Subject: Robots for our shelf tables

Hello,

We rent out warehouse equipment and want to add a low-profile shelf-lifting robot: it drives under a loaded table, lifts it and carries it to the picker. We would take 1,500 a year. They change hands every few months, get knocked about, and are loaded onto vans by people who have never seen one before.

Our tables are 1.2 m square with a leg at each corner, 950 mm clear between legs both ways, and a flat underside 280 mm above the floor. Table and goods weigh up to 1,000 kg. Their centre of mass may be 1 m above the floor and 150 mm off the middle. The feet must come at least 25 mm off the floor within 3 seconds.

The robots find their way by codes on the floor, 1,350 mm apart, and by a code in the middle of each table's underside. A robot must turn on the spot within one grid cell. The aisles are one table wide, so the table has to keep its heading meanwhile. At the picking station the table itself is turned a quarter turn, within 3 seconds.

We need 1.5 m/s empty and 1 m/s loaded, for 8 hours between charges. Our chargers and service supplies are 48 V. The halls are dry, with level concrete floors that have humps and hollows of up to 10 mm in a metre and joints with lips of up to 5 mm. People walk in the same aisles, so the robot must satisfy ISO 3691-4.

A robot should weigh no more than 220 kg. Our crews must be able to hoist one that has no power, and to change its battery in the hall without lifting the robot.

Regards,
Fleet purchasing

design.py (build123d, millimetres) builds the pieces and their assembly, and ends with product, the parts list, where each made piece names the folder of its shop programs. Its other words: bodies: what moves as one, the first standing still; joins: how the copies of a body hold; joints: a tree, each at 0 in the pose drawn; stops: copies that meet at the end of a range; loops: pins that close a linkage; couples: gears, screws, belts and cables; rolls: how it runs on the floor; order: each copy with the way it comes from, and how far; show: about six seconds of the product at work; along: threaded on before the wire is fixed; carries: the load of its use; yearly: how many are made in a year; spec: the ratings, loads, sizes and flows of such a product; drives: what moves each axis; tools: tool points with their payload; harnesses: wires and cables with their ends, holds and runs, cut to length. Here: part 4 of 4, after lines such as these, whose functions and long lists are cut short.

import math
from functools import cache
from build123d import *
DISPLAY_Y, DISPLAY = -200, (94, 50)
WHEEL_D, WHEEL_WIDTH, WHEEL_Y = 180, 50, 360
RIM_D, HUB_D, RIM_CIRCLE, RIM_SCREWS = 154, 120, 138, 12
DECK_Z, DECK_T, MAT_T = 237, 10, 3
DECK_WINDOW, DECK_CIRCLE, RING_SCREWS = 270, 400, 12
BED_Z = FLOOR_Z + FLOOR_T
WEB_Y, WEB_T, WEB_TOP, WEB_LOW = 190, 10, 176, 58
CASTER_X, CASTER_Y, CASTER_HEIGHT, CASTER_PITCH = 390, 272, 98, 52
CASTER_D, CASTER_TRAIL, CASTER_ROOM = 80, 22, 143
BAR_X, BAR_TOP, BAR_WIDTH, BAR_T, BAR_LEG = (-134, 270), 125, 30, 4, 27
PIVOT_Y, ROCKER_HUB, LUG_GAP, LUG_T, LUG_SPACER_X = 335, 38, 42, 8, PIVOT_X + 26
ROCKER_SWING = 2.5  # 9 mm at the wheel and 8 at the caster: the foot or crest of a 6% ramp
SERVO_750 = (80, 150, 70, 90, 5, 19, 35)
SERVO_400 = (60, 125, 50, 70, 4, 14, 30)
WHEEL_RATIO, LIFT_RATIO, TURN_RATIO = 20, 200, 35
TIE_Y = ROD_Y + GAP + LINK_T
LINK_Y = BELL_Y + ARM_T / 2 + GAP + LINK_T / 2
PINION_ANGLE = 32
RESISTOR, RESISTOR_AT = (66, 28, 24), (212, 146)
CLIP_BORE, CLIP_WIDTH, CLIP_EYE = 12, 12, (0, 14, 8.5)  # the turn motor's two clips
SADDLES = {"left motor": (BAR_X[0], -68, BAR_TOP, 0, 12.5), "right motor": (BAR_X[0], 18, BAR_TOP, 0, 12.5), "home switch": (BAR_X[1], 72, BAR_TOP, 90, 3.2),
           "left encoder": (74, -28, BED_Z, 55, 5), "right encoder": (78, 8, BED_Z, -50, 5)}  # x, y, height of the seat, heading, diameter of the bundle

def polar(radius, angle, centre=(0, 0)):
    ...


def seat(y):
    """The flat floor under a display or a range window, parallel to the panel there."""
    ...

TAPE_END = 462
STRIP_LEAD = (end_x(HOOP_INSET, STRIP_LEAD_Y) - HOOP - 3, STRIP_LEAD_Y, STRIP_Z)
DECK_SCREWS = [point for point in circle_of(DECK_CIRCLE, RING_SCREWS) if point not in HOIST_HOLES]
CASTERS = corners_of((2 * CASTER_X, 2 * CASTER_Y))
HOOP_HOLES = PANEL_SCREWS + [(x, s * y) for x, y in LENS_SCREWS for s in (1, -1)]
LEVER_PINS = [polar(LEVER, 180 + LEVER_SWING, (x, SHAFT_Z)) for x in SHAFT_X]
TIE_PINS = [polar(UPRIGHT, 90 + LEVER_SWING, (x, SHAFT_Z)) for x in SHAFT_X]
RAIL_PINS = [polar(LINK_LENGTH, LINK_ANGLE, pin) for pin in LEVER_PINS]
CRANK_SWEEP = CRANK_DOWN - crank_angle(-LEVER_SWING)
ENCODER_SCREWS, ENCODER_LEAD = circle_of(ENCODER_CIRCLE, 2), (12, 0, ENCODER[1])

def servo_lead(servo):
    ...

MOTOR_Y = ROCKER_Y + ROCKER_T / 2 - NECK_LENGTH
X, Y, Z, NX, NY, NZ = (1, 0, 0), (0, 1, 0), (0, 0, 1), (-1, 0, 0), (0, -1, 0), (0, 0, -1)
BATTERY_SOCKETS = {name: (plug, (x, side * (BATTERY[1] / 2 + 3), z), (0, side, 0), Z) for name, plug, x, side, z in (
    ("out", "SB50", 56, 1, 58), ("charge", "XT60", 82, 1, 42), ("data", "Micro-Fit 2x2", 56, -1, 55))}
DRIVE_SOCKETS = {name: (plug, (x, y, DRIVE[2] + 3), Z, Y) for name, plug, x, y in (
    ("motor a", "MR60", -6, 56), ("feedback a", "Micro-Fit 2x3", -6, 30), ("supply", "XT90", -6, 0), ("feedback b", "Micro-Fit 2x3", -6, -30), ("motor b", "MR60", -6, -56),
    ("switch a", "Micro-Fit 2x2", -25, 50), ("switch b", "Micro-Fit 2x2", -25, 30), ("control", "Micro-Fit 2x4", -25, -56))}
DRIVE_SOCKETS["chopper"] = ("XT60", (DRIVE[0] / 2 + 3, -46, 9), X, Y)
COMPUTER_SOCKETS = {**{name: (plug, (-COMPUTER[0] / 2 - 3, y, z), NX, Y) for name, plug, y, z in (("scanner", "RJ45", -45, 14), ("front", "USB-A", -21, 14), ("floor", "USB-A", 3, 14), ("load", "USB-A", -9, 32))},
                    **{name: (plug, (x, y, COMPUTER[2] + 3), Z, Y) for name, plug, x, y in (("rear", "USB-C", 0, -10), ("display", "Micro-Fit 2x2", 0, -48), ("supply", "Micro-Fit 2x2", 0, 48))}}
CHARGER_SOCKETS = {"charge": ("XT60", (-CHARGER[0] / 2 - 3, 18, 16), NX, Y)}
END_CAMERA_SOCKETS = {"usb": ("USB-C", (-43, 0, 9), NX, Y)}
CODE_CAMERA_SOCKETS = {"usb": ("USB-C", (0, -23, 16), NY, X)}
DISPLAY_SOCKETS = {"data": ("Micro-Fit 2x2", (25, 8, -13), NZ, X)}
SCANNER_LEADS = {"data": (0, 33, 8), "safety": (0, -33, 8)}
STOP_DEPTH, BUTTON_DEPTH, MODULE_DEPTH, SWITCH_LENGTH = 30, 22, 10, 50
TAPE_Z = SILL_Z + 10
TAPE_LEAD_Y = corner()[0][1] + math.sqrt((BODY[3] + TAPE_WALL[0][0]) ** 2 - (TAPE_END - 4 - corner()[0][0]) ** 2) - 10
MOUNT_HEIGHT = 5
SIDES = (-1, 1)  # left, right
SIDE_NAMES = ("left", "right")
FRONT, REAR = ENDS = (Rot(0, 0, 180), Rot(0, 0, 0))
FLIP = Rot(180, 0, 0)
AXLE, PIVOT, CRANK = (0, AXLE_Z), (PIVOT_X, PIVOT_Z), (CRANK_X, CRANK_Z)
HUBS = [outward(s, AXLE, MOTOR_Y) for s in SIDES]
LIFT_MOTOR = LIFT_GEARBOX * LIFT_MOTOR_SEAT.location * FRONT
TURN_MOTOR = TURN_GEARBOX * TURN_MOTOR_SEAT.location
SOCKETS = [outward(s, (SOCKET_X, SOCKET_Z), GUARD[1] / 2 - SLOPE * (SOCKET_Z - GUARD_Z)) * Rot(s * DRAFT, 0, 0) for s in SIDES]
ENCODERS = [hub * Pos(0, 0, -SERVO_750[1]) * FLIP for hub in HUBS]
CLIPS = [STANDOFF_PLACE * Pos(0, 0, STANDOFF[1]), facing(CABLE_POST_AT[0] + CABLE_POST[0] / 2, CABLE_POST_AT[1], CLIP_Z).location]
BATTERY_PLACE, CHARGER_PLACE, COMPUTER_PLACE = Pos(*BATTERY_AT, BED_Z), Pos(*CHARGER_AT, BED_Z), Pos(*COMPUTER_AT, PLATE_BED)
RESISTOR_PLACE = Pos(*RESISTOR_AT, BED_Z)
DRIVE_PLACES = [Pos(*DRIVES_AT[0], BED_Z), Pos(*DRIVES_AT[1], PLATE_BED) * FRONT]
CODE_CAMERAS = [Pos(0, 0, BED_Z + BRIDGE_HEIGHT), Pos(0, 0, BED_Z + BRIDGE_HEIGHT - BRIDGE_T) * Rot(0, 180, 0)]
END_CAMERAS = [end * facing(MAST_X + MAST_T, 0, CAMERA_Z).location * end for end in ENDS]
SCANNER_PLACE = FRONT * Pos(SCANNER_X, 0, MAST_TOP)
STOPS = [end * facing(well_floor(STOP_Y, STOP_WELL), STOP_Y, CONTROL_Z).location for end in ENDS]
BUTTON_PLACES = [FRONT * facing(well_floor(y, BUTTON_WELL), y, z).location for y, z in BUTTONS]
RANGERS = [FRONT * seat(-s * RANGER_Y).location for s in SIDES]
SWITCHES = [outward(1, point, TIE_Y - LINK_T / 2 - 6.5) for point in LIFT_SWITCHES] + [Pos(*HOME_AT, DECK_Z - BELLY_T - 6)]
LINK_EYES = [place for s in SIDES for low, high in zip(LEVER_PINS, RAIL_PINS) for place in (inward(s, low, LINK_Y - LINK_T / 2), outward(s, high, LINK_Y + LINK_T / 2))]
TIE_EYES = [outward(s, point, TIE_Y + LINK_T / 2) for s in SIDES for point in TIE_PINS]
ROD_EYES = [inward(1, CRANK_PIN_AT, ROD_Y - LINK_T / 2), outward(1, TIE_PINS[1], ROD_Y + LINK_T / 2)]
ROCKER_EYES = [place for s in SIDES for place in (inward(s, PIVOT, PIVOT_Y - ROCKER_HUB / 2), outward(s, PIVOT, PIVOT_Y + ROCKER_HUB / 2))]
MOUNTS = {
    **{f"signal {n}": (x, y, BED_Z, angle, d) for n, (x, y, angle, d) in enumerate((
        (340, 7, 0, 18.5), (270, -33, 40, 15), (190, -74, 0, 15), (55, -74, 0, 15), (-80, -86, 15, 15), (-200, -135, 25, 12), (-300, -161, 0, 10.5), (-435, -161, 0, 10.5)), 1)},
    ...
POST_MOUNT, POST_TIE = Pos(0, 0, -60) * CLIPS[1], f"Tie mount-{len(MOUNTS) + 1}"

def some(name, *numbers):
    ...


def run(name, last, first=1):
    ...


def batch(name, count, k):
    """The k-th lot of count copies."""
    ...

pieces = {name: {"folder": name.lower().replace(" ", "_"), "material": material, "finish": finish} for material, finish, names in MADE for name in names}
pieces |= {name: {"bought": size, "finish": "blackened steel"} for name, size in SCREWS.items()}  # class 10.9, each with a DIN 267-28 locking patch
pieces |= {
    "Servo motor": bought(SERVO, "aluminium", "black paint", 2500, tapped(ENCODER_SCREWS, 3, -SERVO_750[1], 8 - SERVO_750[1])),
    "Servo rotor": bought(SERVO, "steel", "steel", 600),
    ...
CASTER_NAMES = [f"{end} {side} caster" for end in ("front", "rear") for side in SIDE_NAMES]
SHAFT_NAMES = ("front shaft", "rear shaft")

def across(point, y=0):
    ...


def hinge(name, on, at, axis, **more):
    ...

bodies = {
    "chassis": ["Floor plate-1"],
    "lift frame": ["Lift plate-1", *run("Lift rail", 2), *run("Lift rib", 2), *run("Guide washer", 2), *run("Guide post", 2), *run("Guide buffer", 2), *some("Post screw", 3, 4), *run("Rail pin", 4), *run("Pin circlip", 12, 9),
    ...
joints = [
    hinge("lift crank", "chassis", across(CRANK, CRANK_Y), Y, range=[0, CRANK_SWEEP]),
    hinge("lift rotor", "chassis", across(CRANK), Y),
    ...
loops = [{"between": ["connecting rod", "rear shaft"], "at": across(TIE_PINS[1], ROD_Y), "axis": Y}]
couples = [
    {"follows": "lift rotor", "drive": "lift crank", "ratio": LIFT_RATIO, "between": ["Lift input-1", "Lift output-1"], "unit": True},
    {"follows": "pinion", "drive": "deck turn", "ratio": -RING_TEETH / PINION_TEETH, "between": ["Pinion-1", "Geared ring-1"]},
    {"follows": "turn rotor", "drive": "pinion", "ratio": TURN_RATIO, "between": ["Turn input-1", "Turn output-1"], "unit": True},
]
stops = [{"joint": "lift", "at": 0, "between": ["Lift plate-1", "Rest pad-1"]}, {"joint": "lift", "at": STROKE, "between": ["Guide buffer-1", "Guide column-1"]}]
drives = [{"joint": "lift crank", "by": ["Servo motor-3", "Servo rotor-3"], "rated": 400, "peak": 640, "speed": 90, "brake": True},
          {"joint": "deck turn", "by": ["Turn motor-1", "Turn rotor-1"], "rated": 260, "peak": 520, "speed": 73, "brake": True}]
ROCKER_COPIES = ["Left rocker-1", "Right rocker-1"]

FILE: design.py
for n, (s, side) in enumerate(zip(SIDES, SIDE_NAMES), 1):
    rocker, wheel, rotor, tie = (f"{side} {name}" for name in ("rocker", "wheel", "rotor", "tie rod"))
    bodies |= {rocker: [ROCKER_COPIES[n - 1], *batch("Pin bush", 2, 7 + n), f"Hub housing-{n}", *batch("Reducer screw", 6, n), f"Servo motor-{n}", *batch("Motor screw", 4, n),
                        f"Wheel encoder-{n}", *batch("Encoder screw", 2, n), f"Caster plate-{n}", *batch("Caster screw", 4, n)],
               wheel: [f"Hub output-{n}", f"Rim-{n}", f"Tyre-{n}", *batch("Rim screw", RIM_SCREWS, n), f"Wheel disc-{n}", *batch("Disc screw", 3, n), f"Wheel reflector-{n}"],
               rotor: [f"Servo rotor-{n}", f"Hub input-{n}", f"Encoder shaft-{n}"],
               tie: [f"Tie rod-{n}", *batch("Pin bush", 2, 4 + n)]}
    joints += [hinge(rocker, "chassis", across(PIVOT, s * PIVOT_Y), NY, range=[-ROCKER_SWING, ROCKER_SWING]),
               hinge(wheel, rocker, across(AXLE, s * (WHEEL_Y + WHEEL_WIDTH / 2)), NY),
               hinge(rotor, rocker, across(AXLE, s * MOTOR_Y), NY),
               hinge(tie, "rear shaft", across(TIE_PINS[1], s * TIE_Y), Y)]
    loops.append({"between": [tie, "front shaft"], "at": across(TIE_PINS[0], s * TIE_Y), "axis": Y})
    couples.append({"follows": rotor, "drive": wheel, "ratio": WHEEL_RATIO, "between": [f"Hub input-{n}", f"Hub output-{n}"], "unit": True})
    stops += [{"joint": rocker, "at": at, "between": [ROCKER_COPIES[n - 1], f"Droop pad-{pad}"]} for at, pad in ((-ROCKER_SWING, n), (ROCKER_SWING, n + 2))]
    drives.append({"joint": wheel, "by": [f"Servo motor-{n}", f"Servo rotor-{n}"], "rated": 43, "peak": 86, "speed": 1080, "brake": True})
    for k, shaft in enumerate(SHAFT_NAMES):
        name, m = f"{side} {shaft.split()[0]} link", 2 * n - 1 + k
        bodies[name] = [f"Lift link-{m}", *batch("Pin bush", 2, m)]
        joints.append(hinge(name, shaft, across(LEVER_PINS[k], s * LINK_Y), Y))
        loops.append({"between": [name, "lift frame"], "at": across(RAIL_PINS[k], s * LINK_Y), "axis": Y})
for n, (name, (x, y)) in enumerate(zip(CASTER_NAMES, CASTERS), 1):
    bodies |= {name: [f"Caster fork-{n}"], f"{name} wheels": [f"Caster wheels-{n}"]}
    joints += [hinge(name, f"{name.split()[1]} rocker" if x < 0 else "chassis", [x, y, CASTER_HEIGHT - 12], Z),
               hinge(f"{name} wheels", name, [x + CASTER_TRAIL, y, CASTER_D / 2], NY)]


def pairs(first, second, how):
    return [[a, b, how] for a, b in zip(first, second * len(first) if len(second) == 1 else second)]


BUSHED = [*run("Lift link", 4), *run("Tie rod", 2), "Connecting rod-1", *ROCKER_COPIES]
BELL_COPIES = [*run("Bell crank", 3), "Drive crank-1"]
PINS = [*run("Lever pin", 7), "Drive pin-1", *run("Rail pin", 4), "Crank pin-1", *run("Pivot pin", 2)]
ON_WEBS = [copy for name in ("Gusset", "Caster tower", "Guide column") for copy in run(name, 2)]
SKIRTS = ["Left skirt-1", "Right skirt-1", "Right skirt-2", "Left skirt-2"]
LUGS = run("Pivot beam", 2) + run("Pivot lug", 2)
joins = [
    # MIG fillet welds
    *pairs([*run("Web", 2), "Cross member-1", *ON_WEBS, *LUGS, *run("Outrigger", 2), *run("Hoop", 2), *SKIRTS, *run("End post", 8), "Cable post-1", "Scanner mast-1", "Camera mast-1"], ["Floor plate-1"], "weld"),
    *pairs(ON_WEBS + some("Cross bar", 1, 1, 2, 2) + some("Cross member", 1, 1), run("Web", 2) * 6, "weld"),
    *pairs(LUGS, ["Cross member-1"], "weld"),
    *pairs(run("Lug spacer", 2) * 3, LUGS + some("Floor plate", 1, 1), "weld"),
    *pairs(run("Pivot beam", 2) + run("Side post", 4) + run("Stop plate", 2), run("Gusset", 2) + SKIRTS + run("Hoop", 2), "weld"),
    *pairs(run("Lift rail", 2) + run("Lift rib", 2), ["Lift plate-1"], "weld"),
    *pairs(run("Rivet nut", 16), [hoop for hoop in run("Hoop", 2) for _ in HOOP_HOLES], "crimp"),
    *pairs(run("Pin bush", 18), [copy for copy in BUSHED for _ in range(2)], "press"),
    *pairs(run("Bearing outer ring", 4) + run("Guide bush", 2), run("Bearing housing", 4) + run("Guide column", 2), "press"),
    *pairs(PINS, BELL_COPIES * 2 + some("Lift rail", 1, 1, 2, 2) + ["Crank-1"] + run("Pivot lug", 2), "press"),
    *pairs(run("Label rivet", 4), ["Deck-1"], "press"),
    *pairs(run("Hoist plug", 4), run("Hoist socket", 4), "press"),
    *pairs(run("Pin circlip", 13), PINS, "snap"),
    *pairs(run("Shaft circlip", 4), run("Cross shaft", 2) * 2, "snap"),
    *pairs(run("Tyre", 2) + run("Bumper", 2), run("Rim", 2) + run("Contact strip", 2), "overmould"),
    *pairs(run("Cover magnet", 4), ["Front cover-1"] * 2 + ["Rear cover-1"] * 2, "glue"),
    *pairs(run("Cover magnet", 4), some("Side post", 1, 2, 4, 3), "magnet"),
    ["Safety controller-1", "Control board-1", "solder"],
    *pairs(run("Window bezel", 2) + run("Pane", 2), ["Front shell-1", "Rear shell-1", *run("Window bezel", 2)], "glue"),
    *pairs(run("Left LED tape", 2) + run("Right LED tape", 2), run("Left lens", 2) + run("Right lens", 2), "glue"),
    *pairs(run("Bumper", 2), run("Hoop", 2), "glue"),
    *pairs(run("Bumper", 2), ["Floor plate-1"], "glue"),
    *pairs([*run("Range sensor", 2), "Display-1"], ["Front panel-1", "Front panel-1", "Rear panel-1"], "glue"),
    *pairs(run("Wheel reflector", 2), run("Wheel disc", 2), "glue"),
    *pairs(["Mat-1", *run("Mat plug", len(DECK_SCREWS)), "Rating plate-1"], ["Deck-1"], "glue"),
    *pairs(run("Droop pad", 4), some("Floor plate", 1, 1) + run("Stop post", 2), "glue"),
    *pairs(run("Rest pad", 4), run("Web", 2) * 2, "glue"),
    *pairs(run("Tie mount", len(MOUNTS)), [{BED_Z: "Floor plate-1", WEB_LOW: "Web-2"}.get(z) or f"Cross bar-{1 if x < 0 else 2}" for x, _, z, *_ in MOUNTS.values()], "glue"),
    [POST_TIE, "Cable post-1", "glue"],
]


def put(copies, way=None, travel=0):
    step = {"put": [copies] if isinstance(copies, str) else copies}
    return step | {"from": tuple(way), "travel": travel} if way else step


def led(copies, *path):
    return put(copies) | {"path": path}


def group(name, *steps):
    return {"group": name, "steps": steps}


def out_of(place):
    return tuple(place.z_axis.direction)


def bushed(k):
    """The k-th link or rocker gets its two bushes at the press."""
    eyes = (LINK_EYES + TIE_EYES + ROD_EYES + ROCKER_EYES)[2 * k - 2:2 * k]
    return [put(BUSHED[k - 1]), *[put(bush, out_of(eye), 30) for bush, eye in zip(batch("Pin bush", 2, k), eyes)]]


CONTROLS = [*run("Push button", 2), "Main switch-1", "Release knob-1"]
OVER = 220  # clear of all that stands on the floor plate
LIFTED = (0, 0, OVER)
UNDER_BAR = [f"Tie mount-{n}" for n, (x, _, z, *_) in enumerate(MOUNTS.values(), 1) if z == BED_Z and abs(x - BAR_X[1]) < BAR_WIDTH]


def caster(n):
    return put([f"Caster plate-{n}", f"Caster fork-{n}", f"Caster wheels-{n}"], NZ, 100)


def hung(m, s):
    """The m-th bell crank gets its lever pin and its link at the press."""
    out, back = (0, s, 0), (0, -s, 0)
    return [group(f"link {m}", *bushed(m)), group(f"crank {m}", put(BELL_COPIES[m - 1]), put(f"Lever pin-{m}", back, 70), put(f"@link {m}", out, 40), put(f"Pin circlip-{m}", out, 30))]


# The chassis is welded and coated before the rivet nuts go in, and the lift frame before its gearmotor
order = [put("Floor plate-1"), put(run("Web", 2), Z, OVER), put(run("Cross bar", 2) + run("Outrigger", 2) + ON_WEBS, Z, OVER), put("Cross member-1", Z, OVER), put(run("Lug spacer", 2), Z, OVER), put(LUGS, Z, OVER),
         put(["Scanner mast-1", "Camera mast-1", "Cable post-1", *run("End post", 8)], Z, OVER), put(run("Hoop", 2) + SKIRTS, Z, OVER),
         put(run("Side post", 4) + run("Stop plate", 2), Z, OVER), put(run("Rivet nut", 16) + run("Guide bush", 2), Z, OVER),
         caster(3), caster(4), put(run("Tower screw", 8), Z, OVER), put("Brake resistor-1", Z, OVER), put(run("Floor screw", 14, 11), Z, OVER),
         led(UNDER_BAR, (0, 0, 20), (-50, 0, 0), LIFTED), put([mount for mount in run("Tie mount", len(MOUNTS)) if mount not in UNDER_BAR], Z, OVER),
         put(run("Tie saddle", len(SADDLES)), Z, OVER), put(run("Saddle screw", len(SADDLES)), Z, OVER), put(POST_TIE, Z, OVER),
         group("lift gearmotor", put(["Lift gearbox-1", "Lift input-1", "Lift output-1"]), put(["Servo motor-3", "Servo rotor-3"], NY, 60), put(batch("Motor screw", 4, 3), NY, 180)),
         led("@lift gearmotor", (0, -30, 0), LIFTED), led(run("Gearbox screw", 6), (0, 40, 0), LIFTED)]
for n, s in enumerate(SIDES, 1):
    for m in (2 * n - 1, 2 * n):
        order += [group(f"bearing {m}", put(f"Bearing housing-{m}"), put([f"Bearing outer ring-{m}", f"Bearing inner ring-{m}"], (0, s, 0), 40)),
                  led(f"@bearing {m}", (0, 40 * s, 0), LIFTED), *hung(m, s)]
    order.append(led(batch("Housing screw", 8, n), (0, 40 * s, 0), LIFTED))
# The linkages hang in a jig until the shafts are through. Pins that go in on the chassis are pressed with a screw clamp.
order += [group("crank", put("Crank-1"), put("Crank pin-1", NY, 50)), led("@crank", (0, 20, 0), LIFTED), put(run("Crank screw", 6), Y, OVER),
          led(run("Proximity switch", 2), (0, 60, 0), LIFTED), led(run("Switch nut", 2), (0, 50, 0), LIFTED),
          group("rod", *bushed(7)), group("tie rod 1", *bushed(5)), group("tie rod 2", *bushed(6)),
          group("left linkage", put("@tie rod 1"), put(["@crank 1", "@crank 2"], NY, 40), put(some("Lever pin", 5, 6), NY, 50), put(some("Pin circlip", 5, 6), Y, 30)),
          group("right linkage", put("@tie rod 2"), put("@crank 3", Y, 40), put("Lever pin-7", Y, 50), put("Pin circlip-7", NY, 30)),
          put(run("Shaft spacer", 3), Z, OVER), put(run("Shim pack", 3), Z, OVER), put("@left linkage", Z, OVER), led("@rod", (0, 24, 0), LIFTED), led("Pin circlip-13", (0, 30, 0), LIFTED),
          led("@crank 4", (20, 0, 0), LIFTED), put("@right linkage", Z, OVER), led("Drive pin-1", (0, 78, 0), LIFTED), led("Pin circlip-8", (0, -3.5, 0), LIFTED),
          put(run("Cross shaft", 2), Y, 760)]
for n, s in enumerate(SIDES, 1):
    out, back = (0, s, 0), (0, -s, 0)
    order += [led(batch("Shaft key", 4, n), (0, 50 * s, 0), LIFTED), led(batch("Shaft circlip", 2, n), (0, 20 * s, 0), LIFTED),
              put([f"Droop pad-{n}", *some("Rest pad", n, n + 2)], Z, OVER),
              group(f"rocker {n}", *bushed(7 + n), put([f"Hub housing-{n}", f"Hub input-{n}", f"Hub output-{n}"], out, 50), put(batch("Reducer screw", 6, n), back, 50)),
              put(f"@rocker {n}", Z, OVER), put(f"Pivot pin-{n}", out, 130),
              led(f"Pin keeper-{n}", (10, 0, 0), (0, 0, 50), (-40, 0, 0), LIFTED), led(f"Keeper screw-{n}", (0, 14 * s, 0), (-30, 0, 0), LIFTED),
              caster(n), put(batch("Caster screw", 4, n), Z, OVER),
              led([f"Servo motor-{n}", f"Servo rotor-{n}"], (0, -170 * s, 0), LIFTED), led(batch("Motor screw", 4, n), (0, -175 * s, 0), LIFTED),
              group(f"stop {n}", put(f"Stop post-{n}"), put(f"Droop pad-{n + 2}", NZ, 70)), put(f"@stop {n}", Z, OVER), put(f"Post screw-{n}", NZ, 70),
              group(f"post {n}", put(f"Guide post-{n}"), put(f"Guide buffer-{n}", Z, 150))]
order += [
    group("cameras", put("Camera bridge-1"), put("Code camera-1", Z, 30), put(run("Camera screw", 2), Z, 60), put("Code camera-2", NZ, 100), put(run("Camera screw", 4, 3), NZ, 100)),
    put("@cameras", Z, OVER),
    group("front panel", put("Front panel-1"), put(CONTROLS, NX, 100), put(run("Button nut", 4), X, 60),
          *[put(f"Range sensor-{n}", out_of(place), 40) for n, place in enumerate(RANGERS, 1)]),
    group("rear panel", put("Rear panel-1"), put("Display-1", seat(DISPLAY_Y).z_dir, 40)),
    put(["@front panel", "@rear panel", *run("Left lens", 2), *run("Right lens", 2)], Z, OVER),
    put(run("Left LED tape", 2) + run("Right LED tape", 2) + run("Sill screw", 16), Z, OVER),
    put("Stop collar-1", NX, 80), put("Stop button-1", NX, 100), led("Stop nut-1", (30, 0, 0), LIFTED),
    put("Stop collar-2", X, 80), put("Stop button-2", X, 100), led("Stop nut-2", (-30, 0, 0), LIFTED),
    put(run("End camera", 2), Z, OVER),
    led(run("Sensor screw", 5, 4), (80, 0, 0), LIFTED), led(run("Sensor screw", 7, 6), (-40, 0, 0), LIFTED),
    *[group(f"bumper {n}", put(f"Contact strip-{n}"), put(f"Bumper-{n}") | {"in_place": "poured"}) for n in (1, 2)], put("@bumper 1", NX, 320), put("@bumper 2", X, 320),
    put(["Charge block-1", "Heat plate-1", "Servo drive-1"], Z, OVER), put(["Servo drive-2", "Computer-1", *run("Board spacer", 12)], Z, OVER),
    group("controls", put("Control board-1"), put("Safety controller-1", Z, 60)),
    put(["@controls", "Fuse board-1", *run("Aerial", 2), "Scanner-1"], Z, OVER), put(run("Sensor screw", 3), NZ, 130),
    *[led(copies, (0, -20 * s, 0), LIFTED) for n, s in enumerate(SIDES, 1) for copies in ([f"Wheel encoder-{n}", f"Encoder shaft-{n}"], batch("Encoder screw", 2, n))],
    put(run("Floor screw", 10) + run("Plate screw", 8) + run("Control board screw", 6) + run("Fuse board screw", 6), Z, OVER),
    put("Battery-1", Z, OVER), put(run("Battery screw", 4), Z, OVER),
    group("turn gearmotor", put(["Turn gearbox-1", "Turn input-1", "Turn output-1"]), put(["Turn motor-1", "Turn rotor-1"], NY, 50), put(run("Turn motor screw", 4), NY, 150),
          put("Pinion key-1", (*polar(1, PINION_ANGLE + 180), 0), 60)),
    group("lift frame", put("Lift plate-1"), put(run("Lift rib", 2), NZ, 40), put(run("Lift rail", 2), Z, 130), put("Clip standoff-1", NZ, 100),
          put("@turn gearmotor", NZ, 150), put(run("Turn gearbox screw", 4), Z, 60),
          put(["Inner ring-1", "Geared ring-1"], Z, 60), put(run("Ring screw", RING_SCREWS), Z, 70), put("Pinion-1", Z, 60), put("Pinion washer-1", Z, 40), put("Pinion screw-1", Z, 40),
          put("Proximity switch-3", Z, 80), put("Switch nut-3", Z, 70), put("Cable clip-1", NZ, 70), put("Clip screw-1", NZ, 70)),
    put("@lift frame", Z, OVER), put(["@post 1", "@post 2"], NZ, 180), put(some("Rail pin", 1, 2), NY, 50), put(some("Rail pin", 3, 4), Y, 50),
    *[led(batch("Pin circlip", 2, 4 + n), (0, -3.5 * s, 0), (-95, 0, 0), (0, 0, 22), (0, OVER * s, 0)) for n, s in enumerate(SIDES, 1)],
    put(run("Guide washer", 2), Z, 90), put(some("Post screw", 3, 4), Z, 90), put("Cable clip-2", Z, 90), put("Clip screw-2", X, OVER),
    group("guard", put("Guard-1"), *[step for n, place in enumerate(SOCKETS, 1)
                                     for step in (put([f"Socket bezel-{n}", f"Socket plug-{n}"], out_of(place), 30), put(f"Socket nut-{n}", out_of(place * FLIP), 30))]),
    put("@guard", Z, OVER), put(run("Guard screw", 4), Z, 70)]
for n, s in enumerate(SIDES, 1):
    out = (0, s, 0)
    order += [group(f"wheel {n}", put(f"Rim-{n}"), put(f"Tyre-{n}") | {"in_place": "poured"}), put(f"@wheel {n}", out, 130),
              put([*batch("Rim screw", RIM_SCREWS, n), f"Wheel disc-{n}"], out, 80), put([*batch("Disc screw", 3, n), f"Wheel reflector-{n}"], out, 40)]
order += [put(run("Left arch", 2) + run("Right arch", 2), Z, OVER), put(run("Arch screw", 8), Z, OVER)]
for n, (end, out, back) in enumerate((("Front", NX, X), ("Rear", X, NX)), 1):
    order += [group(f"{end} shell", put(f"{end} shell-1"), put(f"Window bezel-{n}", out, 30), put(f"Pane-{n}", back, 60)), put(f"@{end} shell", Z, OVER)]
order += [put(run("Shell screw", 8), Z, 100), *[group(f"{end} cover", put(f"{end} cover-1"), put(batch("Cover magnet", 2, n), NZ, 20)) for n, end in enumerate(("Front", "Rear"), 1)],
          put(["@Front cover", "@Rear cover"], Z, 100), put(run("Cover screw", 2) + run("Rear cover screw", 2), Z, 100),
          group("deck", put("Deck-1"), put("Home mark-1", NZ, 20), put(["Mat-1", "Rating plate-1"], Z, 20), put(run("Label rivet", 4), Z, 20)),
          put(run("Hoist socket", 4), Z, 40), put("@deck", Z, 40), put(run("Deck screw", len(DECK_SCREWS)), Z, 40), put(run("Mat plug", len(DECK_SCREWS)) + run("Hoist plug", 4), Z, 20),
          put("Window surround-1", Z, 80), put(run("Surround screw", 2), Z, 80)]


# ---------------------------------------------------------------- wiring
# Rails
#   +48V    battery (54.6 V at most), through its own 80 A fuse and the isolator that the main switch works, to the fuse board: 68 A with all motors at their rating
#           With a dead pack, a 48 V 10 A service supply on the fuse board's J5, under the window surround, feeds it through a diode: the deck rises and the brakes lift
#   BUS     behind the DC contactor K1.  WHEELS  fuse F1 50 A, to servo drive 1: 37 A, 74 A for seconds.  LIFT  fuse F2 40 A, to servo drive 2: 28 A
#           Above 57 V the chopper of drive 2 burns what either drive returns in the brake resistor: 0.9 kJ from a laden stop, 0.65 kJ from lowering
#   AUX     fuse F3 5 A, ahead of the contactor, to the control board: 3 A
#   +24V    converter U1, fused 3.15 A: computer, lights, scanner, safety controller;  +24VB  converter U2, likewise: drive logic, brakes, proximity switches
#   +5V     U3, 1 A: range sensors, wheel encoders;  +3V3  U4: controller and CAN
# What reaches each unit
#   wheel motors       drive 1, channels b (left) and a (right): 3 x 2.5 phases; encoder and brake in 6 x 0.25 screened
#   lift, turn motor   drive 2, channels a and b, likewise; the turn motor's cables flex in a level quarter loop between two screwed clips
#   lift switches      drive 1 inputs, 3 x 0.14 each;  home switch: drive 2 input, in a loop from the cross bar
#   safety controller  takes the stop buttons (two pulsed channels, front and rear in series) and the contact strips on J6 and J7, the scanner's OSSD pair on J9,
#                      and on J11 a safety encoder of its own on each wheel motor, in 6 x 0.14 screened.
#                      From these it picks the scanner's field (FIELD: the short one, between a table's legs, only under 0.3 m/s) and watches the limits:
#                      1.7 m/s ahead, 0.3 m/s at the wheels when turning on the spot, 0.08 m/s backward. The scanner leads; laden, the robot runs at 1.2 m/s.
#                      Any input or limit drops HALT, and the drives brake with their rated torque: 0.77 m/s2 and 0.94 m laden, 0.7 m empty.
#                      At standstill, or as soon as the speed fails to fall, it drops both torque-off channels, and the brakes fall in; 0.2 s later the contactor.
#                      It starts again only when TEST1 comes back through the contactor's mirror contact and, after a button or a strip, with the reset button
#   release knob       J8, wired straight to drive 1: with the torque off it lifts the wheel brakes while it is held, so that the robot can be pushed
#   lights             J6, J7, switched by Q1 to Q4;  start and reset button, main switch and range sensors: J8
#   scanner's data, four cameras, display: computer, by Ethernet, USB and a serial lead;  drives, battery, computer: CAN on J2 to J5
POLES = ("GND", "+48V")
AMPS = {"WHEELS": 37, "LIFT": 28, "AUX": 3}
AUXILIARY = ("AUX", "GND", "COIL", "TEST1", "MIRROR")
SPEED_LINKS = [("+5V", "GND", *[f"{net}{n}" for net in ("SIN", "REFSIN", "COS", "REFCOS")]) for n in (1, 2)]
DRIVE_CONTROL = ("+24VB", "GND", "CANH", "CANL", "STO1", "STO2", "HALT")
WHEEL_CONTROL = (*DRIVE_CONTROL, "RELEASE")
BATTERY_DATA = ("CANH", "CANL", "WAKE", "GND")
COMPUTER_LINK = ("+24V", "GND", "CANH", "CANL")
SCANNER_LINK = ("+24V", "GND", "OSSD1", "OSSD2", "FIELD1", "FIELD2")
FEEDBACK = ("5V", "0V", "DATA+", "DATA-", "BRAKE+", "BRAKE-")
BUTTON_NETS = (("START", "GND"), ("RESET", "+24V"), ("WAKE", "GND"), ("RELEASE", "+24VB"))
STOP_NETS = {"front": ("TEST1", "LOOP1", "TEST2", "LOOP2"), "rear": ("LOOP1", "STOP1", "LOOP2", "STOP2")}
LOOMS = {plug: {f"{end} stop": STOP_NETS[end], f"{end} strip": (f"EDGE{n}", "GND"), **{f"{end} {side} tape": ("+24V", f"RED{n}", f"GREEN{n}") for side in SIDE_NAMES}}
         for n, (plug, end) in enumerate((("J6", "front"), ("J7", "rear")), 1)}
LOOMS["J8"] = {**{f"button {n}": nets for n, nets in enumerate(BUTTON_NETS, 1)}, **{f"range {n}": ("+5V", f"RANGE{n}", "GND") for n in (1, 2)}}
SLEEVE = "a coloured sleeve that matches its socket"
CORES = ("brown", "white", "green", "yellow", "grey", "pink", "blue", "violet")
COLOURS = {"GND": "black", "+24V": "red", "+24VB": "red", "+5V": "orange", "CANH": "yellow", "CANL": "green"}


def lead(copy, place, point, out, row=X, by="lead"):
    plane = Plane(place)
    at, out, row = (plane.from_local_coords(v) for v in (point, out, row))
    return {"on": copy, "by": by, "at": tuple(at), "out": tuple(out - plane.origin), "row": tuple(row - plane.origin)} | {"lead": {"pitch": 1.5}, "screw": {"pitch": 4}}.get(by, {})


def socket(copy, place, entry):
    return lead(copy, place, *entry[1:], by=entry[0]) | {"keyed": SLEEVE}


def on_drive(n, name):
    return socket(f"Servo drive-{n}", DRIVE_PLACES[n - 1], DRIVE_SOCKETS[name])


def on_board(copy, *refs):
    return {ref: {"board": copy, "ref": ref} for ref in refs}


def harness(name, ends, runs, wires=(), cables=(), after="Fuse board screw-1"):
    """Each tie mount, saddle or clip that a run names becomes a hold."""
    named = [stop for way in runs for stop in (way["via"] if isinstance(way, dict) else way)]
    holds = {key: {"tie": f"{piece}-{n}", "at": [x, y, z + MOUNT_HEIGHT + d / 2], "along": [*polar(1, angle), 0]}
             for piece, table in (("Tie mount", MOUNTS), ("Tie saddle", SADDLES)) for n, (key, (x, y, z, angle, d)) in enumerate(table.items(), 1) if key in named}
    holds |= {f"clip {n}": {"by": f"Cable clip-{n}", "at": tuple(Plane(clip).from_local_coords(CLIP_EYE)), "along": tuple(clip.x_axis.direction)}
              for n, clip in enumerate(CLIPS, 1) if f"clip {n}" in named}
    if "post" in named:
        holds["post"] = {"tie": POST_TIE, "at": tuple(Plane(POST_MOUNT).from_local_coords((0, 0, MOUNT_HEIGHT + 5))), "along": Y}
    return {"name": name, "after": after, "ends": ends, "holds": holds, "runs": runs, "wires": wires, "cables": cables}


def covered(cover, *via):
    return {"via": via, "cover": cover}


def pair(net, a, b, size, amps):
    return [["GND", f"{a}.1", f"{b}.1", f"{size} silicone black", amps], [net, f"{a}.2", f"{b}.2", f"{size} silicone red", amps]]


def singles(a, units, size="AWG24", amps=0.2):
    """One wire for each net of each unit, on the pins of plug a in turn."""
    taps = [(unit, pin, net) for unit, nets in units.items() for pin, net in enumerate(nets, 1)]
    return [[net, f"{a}.{n}", f"{unit}.{pin}", f"{size} {COLOURS.get(net, CORES[pin - 1])}", amps] for n, (unit, pin, net) in enumerate(taps, 1)]


def cable(kind, d, a, b, nets, amps, first=1):
    return {"kind": kind, "d": d, "from": a, "to": b, "cores": [[net, str(n + 1), str(n + first), CORES[n], amps] for n, net in enumerate(nets)]}


def motor_ends(copy, place, servo, drive, channel, side):
    x, _, z = servo_lead(servo)
    return {"phases": lead(copy, place, (x, 0, z + 3.3 * side), NX, Y), "encoder": lead(copy, place, (x, 0, z - 4.5 * side), NX, Y),
            "motor": on_drive(drive, f"motor {channel}"), "feedback": on_drive(drive, f"feedback {channel}")}


def motor_cables(axis, size, d, amps):
    return [cable(f"3x{size} robot cable", d, "phases", "motor", [f"{axis}_{phase}" for phase in "UVW"], amps),
            cable("6x0.25 screened robot cable", 5.6, "encoder", "feedback", [f"{axis}_{net}" for net in FEEDBACK], 0.5)]


def switch_harness(name, n, drive, channel, way, **more):
    """The crimped contacts go into their housing once the switch is screwed in."""
    ends = {"switch": lead(f"Proximity switch-{n}", SWITCHES[n - 1], (0, 0, -SWITCH_LENGTH), NZ), "input": on_drive(drive, f"switch {channel}") | {"fitted_in_place": True}}
    return harness(name, ends, [way], cables=[cable("3x0.14 robot cable", 3.2, "switch", "input", [f"SWITCH{n}_{net}" for net in ("24V", "0V", "OUT")], 0.02)], **more)


def end_leads(n, end):
    place, hands = ENDS[n - 1], {1: "Left", -1: "Right"}
    sides = zip(SIDE_NAMES, SIDES[::-1] if end == "front" else SIDES)
    return {f"{end} stop": lead(f"Stop button-{n}", STOPS[n - 1], (0, 0, -STOP_DEPTH), NZ, by="screw"), f"{end} strip": lead(f"Contact strip-{n}", place, STRIP_LEAD, NX, Y, "JST PH 2"),
            **{f"{end} {side} tape": lead(f"{hands[s]} LED tape-{n}", place, (TAPE_END - 4, s * TAPE_LEAD_Y, TAPE_Z), (0, -s, 0), by="JST PH 3") for side, s in sides}}


def on_computer(*names):
    return {f"{name} port": socket("Computer-1", COMPUTER_PLACE, COMPUTER_SOCKETS[name]) for name in names}


def on_battery(name, **more):
    return {"battery": socket("Battery-1", BATTERY_PLACE, BATTERY_SOCKETS[name]) | {"after": "Battery screw-1"} | more}


def usb(name):
    return {"kind": "USB cable", "d": 3.5, "from": f"{name} camera", "to": f"{name} port", "amps": 0.5}


harnesses = [
    harness("Battery lead", on_battery("out", amps=120) | on_board("Fuse board-1", "J1"),  # the SB50's UL rating on AWG6
            [["battery", 125, (-274, 252, 86), (-246, 225, 74), "battery plug", 135, (-244, 160, 62), (-236, 120, 48), "battery lead", 78, "J1"]], pair("+48V", "battery", "J1", "AWG6", sum(AMPS.values()))),
    harness("Charge lead", on_battery("charge") | {"block": socket("Charge block-1", CHARGER_PLACE, CHARGER_SOCKETS["charge"])},
            [["battery", 240, (-265, 222, 73), (-256, 195, 69), (-253, 140, 48), (-244, 85, 43), "charge", 115, (-150, 62, 44), (-140, 28, 47), "block"]], pair("CHARGE", "battery", "block", "AWG12", 28)),
    harness("Wheel supply", {"J2": {"board": "Fuse board-1", "ref": "J2", "keyed": SLEEVE}, "drive": on_drive(1, "supply")},
            [["J2", 195, (-44, 55, 116), (-70, -5, 128), "wheel supply", 90, (-184, -25, 128), "drive"]], pair("WHEELS", "J2", "drive", "AWG8", AMPS["WHEELS"])),
    harness("Lift supply", {"J3": {"board": "Fuse board-1", "ref": "J3", "out": X, "keyed": SLEEVE}, "drive": on_drive(2, "supply")},
            [["J3", 112, (116, 84, 42), "lift supply 1", 95, "lift supply 2", 160, (289, 94, 60), (293, 98, 100), (318, 100, 126), "drive"]], pair("LIFT", "J3", "drive", "AWG10", AMPS["LIFT"])),
    harness("Resistor lead", {"resistor": lead("Brake resistor-1", RESISTOR_PLACE, (-RESISTOR[0] / 2, 0, RESISTOR[2] / 2), NX, Z) | {"pitch": 5}, "drive": on_drive(2, "chopper")},
            [["resistor", 95, (160, 130, 44), (180, 111, 42), "resistor lead", 95, (250, 114, 43), (264, 138, 45), "drive"]],
            [[net, f"resistor.{n}", f"drive.{n}", "AWG14 silicone white", 9] for n, net in enumerate(("CHOPPER-", "CHOPPER+"), 1)]),
    harness("Left motor", motor_ends("Servo motor-1", HUBS[0], SERVO_750, 1, "b", 1),
            [["phases", 172, (-88, -125, 110), "left motor", 94, (-188, -78, 124), "motor"], ["encoder", 162, (-80, -120, 110), "left motor", 105, (-188, -58, 122), "feedback"]],
            cables=motor_cables("LEFT", 2.5, 8.5, 17)),
    harness("Right motor", motor_ends("Servo motor-2", HUBS[1], SERVO_750, 1, "a", 1),
            [["phases", 227, (-90, 135, 104), (-88, 60, 128), "right motor", 94, (-188, 28, 124), "motor"],
             ["encoder", 217, (-82, 132, 104), (-80, 58, 128), "right motor", 105, (-188, 8, 122), "feedback"]], cables=motor_cables("RIGHT", 2.5, 8.5, 17)),

    harness("Lift motor", motor_ends("Servo motor-3", LIFT_MOTOR, SERVO_750, 2, "a", 1),
            [["phases", 119, (215, -104, 117), "lift motor", 205, (322, -65, 126), (335, 10, 126), "motor"],
             ["encoder", 122, (215, -111, 117), "lift motor", 235, (316, -65, 126), (322, 35, 128), "feedback"]], cables=motor_cables("LIFT", 2.5, 8.5, 17)),
    switch_harness("Lower switch", 1, 1, "a", ["switch", 98, (-166, 158, 146), "lower switch", 155, (-170, 66, 126), (-215, 45, 119), "input"]),
    switch_harness("Upper switch", 2, 1, "b", ["switch", 113, (-110, 145, 142), "upper switch", 180, (-160, 48, 140), (-215, 18, 132), "input"]),
    harness("Turn motor", motor_ends("Turn motor-1", TURN_MOTOR, SERVO_400, 2, "b", -1),
            [["phases", 35, "clip 1"], ["encoder", 35, "clip 1"], ["clip 1", 200, (364, -34, 158), "clip 2"],
             ["clip 2", 180, (380, 125, 172), (348, 154, 140), "motor"], ["clip 2", 160, (378, 108, 168), (346, 128, 136), "feedback"]],
            cables=motor_cables("TURN", 1.5, 7.2, 12), after="Cable clip-2"),
    switch_harness("Home switch", 3, 2, "a", ["switch", 155, (288, -22, 145), (305, 10, 133), (280, 45, 128), "home switch", 192, (295, 108, 142), (345, 90, 148), (366, 58, 118), "input"],
                   after="@lift frame"),
    harness("Signal loom",
            on_board("Control board-1", "J1", "J2", "J4", "J6", "J8", "J9", "J11") | on_battery("data") | end_leads(1, "front")
            | {f"speed {n}": lead(f"Wheel encoder-{n}", place, ENCODER_LEAD, Z) for n, place in enumerate(ENCODERS, 1)}
            | {"fuses": {"board": "Fuse board-1", "ref": "J4"}, "drive": on_drive(1, "control"), "scanner": lead("Scanner-1", SCANNER_PLACE, SCANNER_LEADS["safety"], NY)}
            | {f"button {n}": lead(copy, place, (0, 0, -BUTTON_DEPTH), NZ, by="screw") for n, (copy, place) in enumerate(zip(CONTROLS, BUTTON_PLACES), 1)}
            | {f"range {n}": lead(f"Range sensor-{n}", place, (0, 0, -MODULE_DEPTH), NZ, by="JST PH 3") for n, place in enumerate(RANGERS, 1)},
            [["J1", 140, (412, 30, 92), (385, 12, 62), "signal 1"], ["J2", 155, (428, 16, 88), (406, 14, 99), (378, 8, 66), "signal 1"], ["J4", 165, (432, 28, 98), (390, 9, 62), "signal 1"],
             ["J6", 155, (445, 4, 84), (400, 2, 60), "signal 1"], ["J8", 185, (455, 22, 96), (402, 4, 66), "signal 1"], ["J9", 125, (394, 30, 82), (376, 16, 58), "signal 1"],
             ["fuses", 170, (-78, 68, 88), (-48, 45, 58), "auxiliary 1", 190, (65, 47, 37), (140, 48, 37), "auxiliary 2", 150, (280, 16, 40), "signal 1"],
             ["speed 1", 160, (26, -85, 78), "left encoder", 135, "encoders"], ["speed 2", 180, (24, 95, 84), (56, 38, 54), "right encoder", 131, "encoders"],
             ["encoders", 145, "signal 1", 118, (383, 14, 66), (392, 32, 92), "post", 105, (396, 112, 98), "J11"],
             covered("braid", "signal 1", 86, "signal 2", 95, "signal 3", 140, "signal 4", 145, "signal 5", 135, "signal 6", 110, "signal 7", 140, "signal 8"),
             ["signal 5", 240, (-150, -112, 55), (-192, -122, 108), (-214, -102, 124), "drive"],
             ["signal 6", 190, (-244, -162, 58), (-248, -200, 80), (-275, -226, 87), "battery"],
             ["signal 8", 90, (-485, -155, 42), "front strip"],
             ["signal 8", 75, (-470, -170, 40), "front left 1", 64, "front left 2", 100, (-460, -315, 56), "front left tape"],
             ["front left 1", 90, (-472, -232, 50), (-458, -232, 74), "front stop"], ["front left 1", 110, (-470, -245, 55), (-466, -268, 78), "range 1"],
             ["signal 8", 145, (-478, -152, 52), (-488, -120, 52), "front right 1", 122, "front right 2", 142, (-492, 145, 44), "front right 3", 84, "front right 4", 100, (-460, 315, 56), "front right tape"],
             ["front right 2", 180, (-482, 82, 52), (-476, 92, 95), (-488, 70, 138), "scanner"],
             ["front right 3", 70, (-482, 214, 48), (-478, 212, 66), "button 1"], ["front right 3", 105, (-478, 218, 52), (-472, 212, 88), "button 2"],
             ["front right 3", 90, (-474, 228, 48), (-466, 242, 64), "button 3"], ["front right 3", 115, (-470, 228, 56), (-462, 242, 90), "button 4"],
             ["front right 3", 135, (-468, 240, 50), (-465, 268, 76), "range 2"]],
            singles("J6", LOOMS["J6"]) + singles("J8", LOOMS["J8"]),
            [cable("5x0.5 cable", 6.2, "fuses", "J1", AUXILIARY, AMPS["AUX"]), cable("8x0.25 twisted-pair cable", 6.3, "J2", "drive", WHEEL_CONTROL, 1.2),
             cable("4x0.14 screened cable", 4.4, "J4", "battery", BATTERY_DATA, 0.05), cable("6x0.25 cable", 5, "J9", "scanner", SCANNER_LINK, 0.2),
             *[cable("6x0.14 screened robot cable", 5, f"speed {n}", "J11", nets, 0.06, first=6 * n - 5) for n, nets in enumerate(SPEED_LINKS, 1)]]),
    harness("Rear loom", on_board("Control board-1", "J7") | end_leads(2, "rear"),
            [["J7", 110, (484, 100, 80), (500, 76, 55), "rear left 1", 110, "rear left 2", 115, (510, -100, 41), "rear left 3", 110, "rear left 4", 100, (460, -315, 56), "rear left tape"],
             ["J7", 90, (486, 130, 82), (498, 140, 55), "rear strip"],
             ["J7", 115, (478, 145, 82), (480, 178, 58), "rear right 1", 65, "rear right 2", 100, (460, 315, 56), "rear right tape"],
             ["rear right 1", 90, (472, 232, 50), (458, 232, 74), "rear stop"]], singles("J7", LOOMS["J7"])),
    harness("Drive link", on_board("Control board-1", "J3") | {"drive": on_drive(2, "control")}, [covered("twisted", "J3", 80, (388, 156, 100), "drive")],
            singles("J3", {"drive": DRIVE_CONTROL}, "AWG22", 1)),
    harness("Computer link", on_board("Control board-1", "J5") | on_computer("supply"), [covered("twisted", "J5", 155, (462, 45, 108), (448, -8, 120), "supply port")],
            singles("J5", {"supply port": COMPUTER_LINK}, "AWG22", 1.7)),
    harness("Display lead", on_computer("display") | {"display": socket("Display-1", seat(DISPLAY_Y).location, DISPLAY_SOCKETS["data"])},
            [covered("twisted", "display port", 105, (455, -138, 114), (485, -162, 100), "display")], singles("display port", {"display": ("DISPLAY_5V", "GND", "TX", "RX")}, amps=0.3)),
    harness("Rear camera cable", on_computer("rear") | {"rear camera": socket("End camera-2", END_CAMERAS[1], END_CAMERA_SOCKETS["usb"])},
            [["rear camera", 130, (515, -82, 125), (465, -80, 135), "rear port"]], cables=[usb("rear")]),
    harness("Data loom",
            on_computer("scanner", "front", "floor", "load")
            | {"scanner": lead("Scanner-1", SCANNER_PLACE, SCANNER_LEADS["data"], Y), "front camera": socket("End camera-1", END_CAMERAS[0], END_CAMERA_SOCKETS["usb"])}
            | {f"{name} camera": socket(f"Code camera-{n}", CODE_CAMERAS[n - 1], CODE_CAMERA_SOCKETS["usb"]) for n, name in ((1, "load"), (2, "floor"))},
            [["scanner port", 90, "data 1"], ["front port", 80, "data 1"], ["floor port", 85, "data 1"], ["load port", 90, "data 1"],
             ["data 1", 110, "data 2", 135, "data 3", 150, "data 4", 125, "data 5", 120, "data 6", 125, "data 7"],
             ["data 3", 125, (15, -98, 55), (0, -75, 80), "floor camera"], ["data 3", 160, (10, -104, 62), (-4, -82, 108), "load camera"],
             ["data 7", 225, (-475, -178, 58), (-512, -150, 95), (-532, -100, 120), "front camera"],
             ["data 7", 240, (-468, -174, 62), (-482, -125, 108), (-490, -70, 142), "scanner"]],
            cables=[{"kind": "Cat6", "d": 5, "from": "scanner", "to": "scanner port", "amps": 0.1}, usb("front"), usb("floor"), usb("load")]),
]

product = {
    "name": "Low-profile table-lifting warehouse robot",
    "yearly": 1500,
    "pieces": pieces, "bodies": bodies, "joins": joins, "joints": joints, "loops": loops, "couples": couples, "stops": stops,
    "drives": drives, "order": order, "harnesses": harnesses,
    "tools": [{"on": "Mat-1", "at": [0, 0, DECK_Z + DECK_T + MAT_T], "payload_kg": 1000}],
    "rolls": {"along": NX, "driven_by": "left wheel",  # both wheels drive, and steer by their difference
              "wheels": [[f"{side} wheel", f"Tyre-{n}"] for n, side in enumerate(SIDE_NAMES, 1)] + [[f"{name} wheels", f"Caster wheels-{n}"] for n, name in enumerate(CASTER_NAMES, 1)]},
    "carries": [{"on": ["Deck-1"], "newtons": 9810}],
    "show": [{"move": {"left wheel": 360, "right wheel": 360}, "seconds": 1.2}, {"move": {"lift crank": CRANK_SWEEP}, "seconds": 2}, {"move": {"deck turn": 90}, "seconds": 1.5},
             {"move": {"left wheel": 720, "right wheel": 720}, "seconds": 1.2}, {"move": {"lift crank": 0, "deck turn": 0}, "seconds": 2}],
    "spec": {"size": [1160, 830, 250], "grams": 220000, "volts": 48, "run_hours": 8},
}
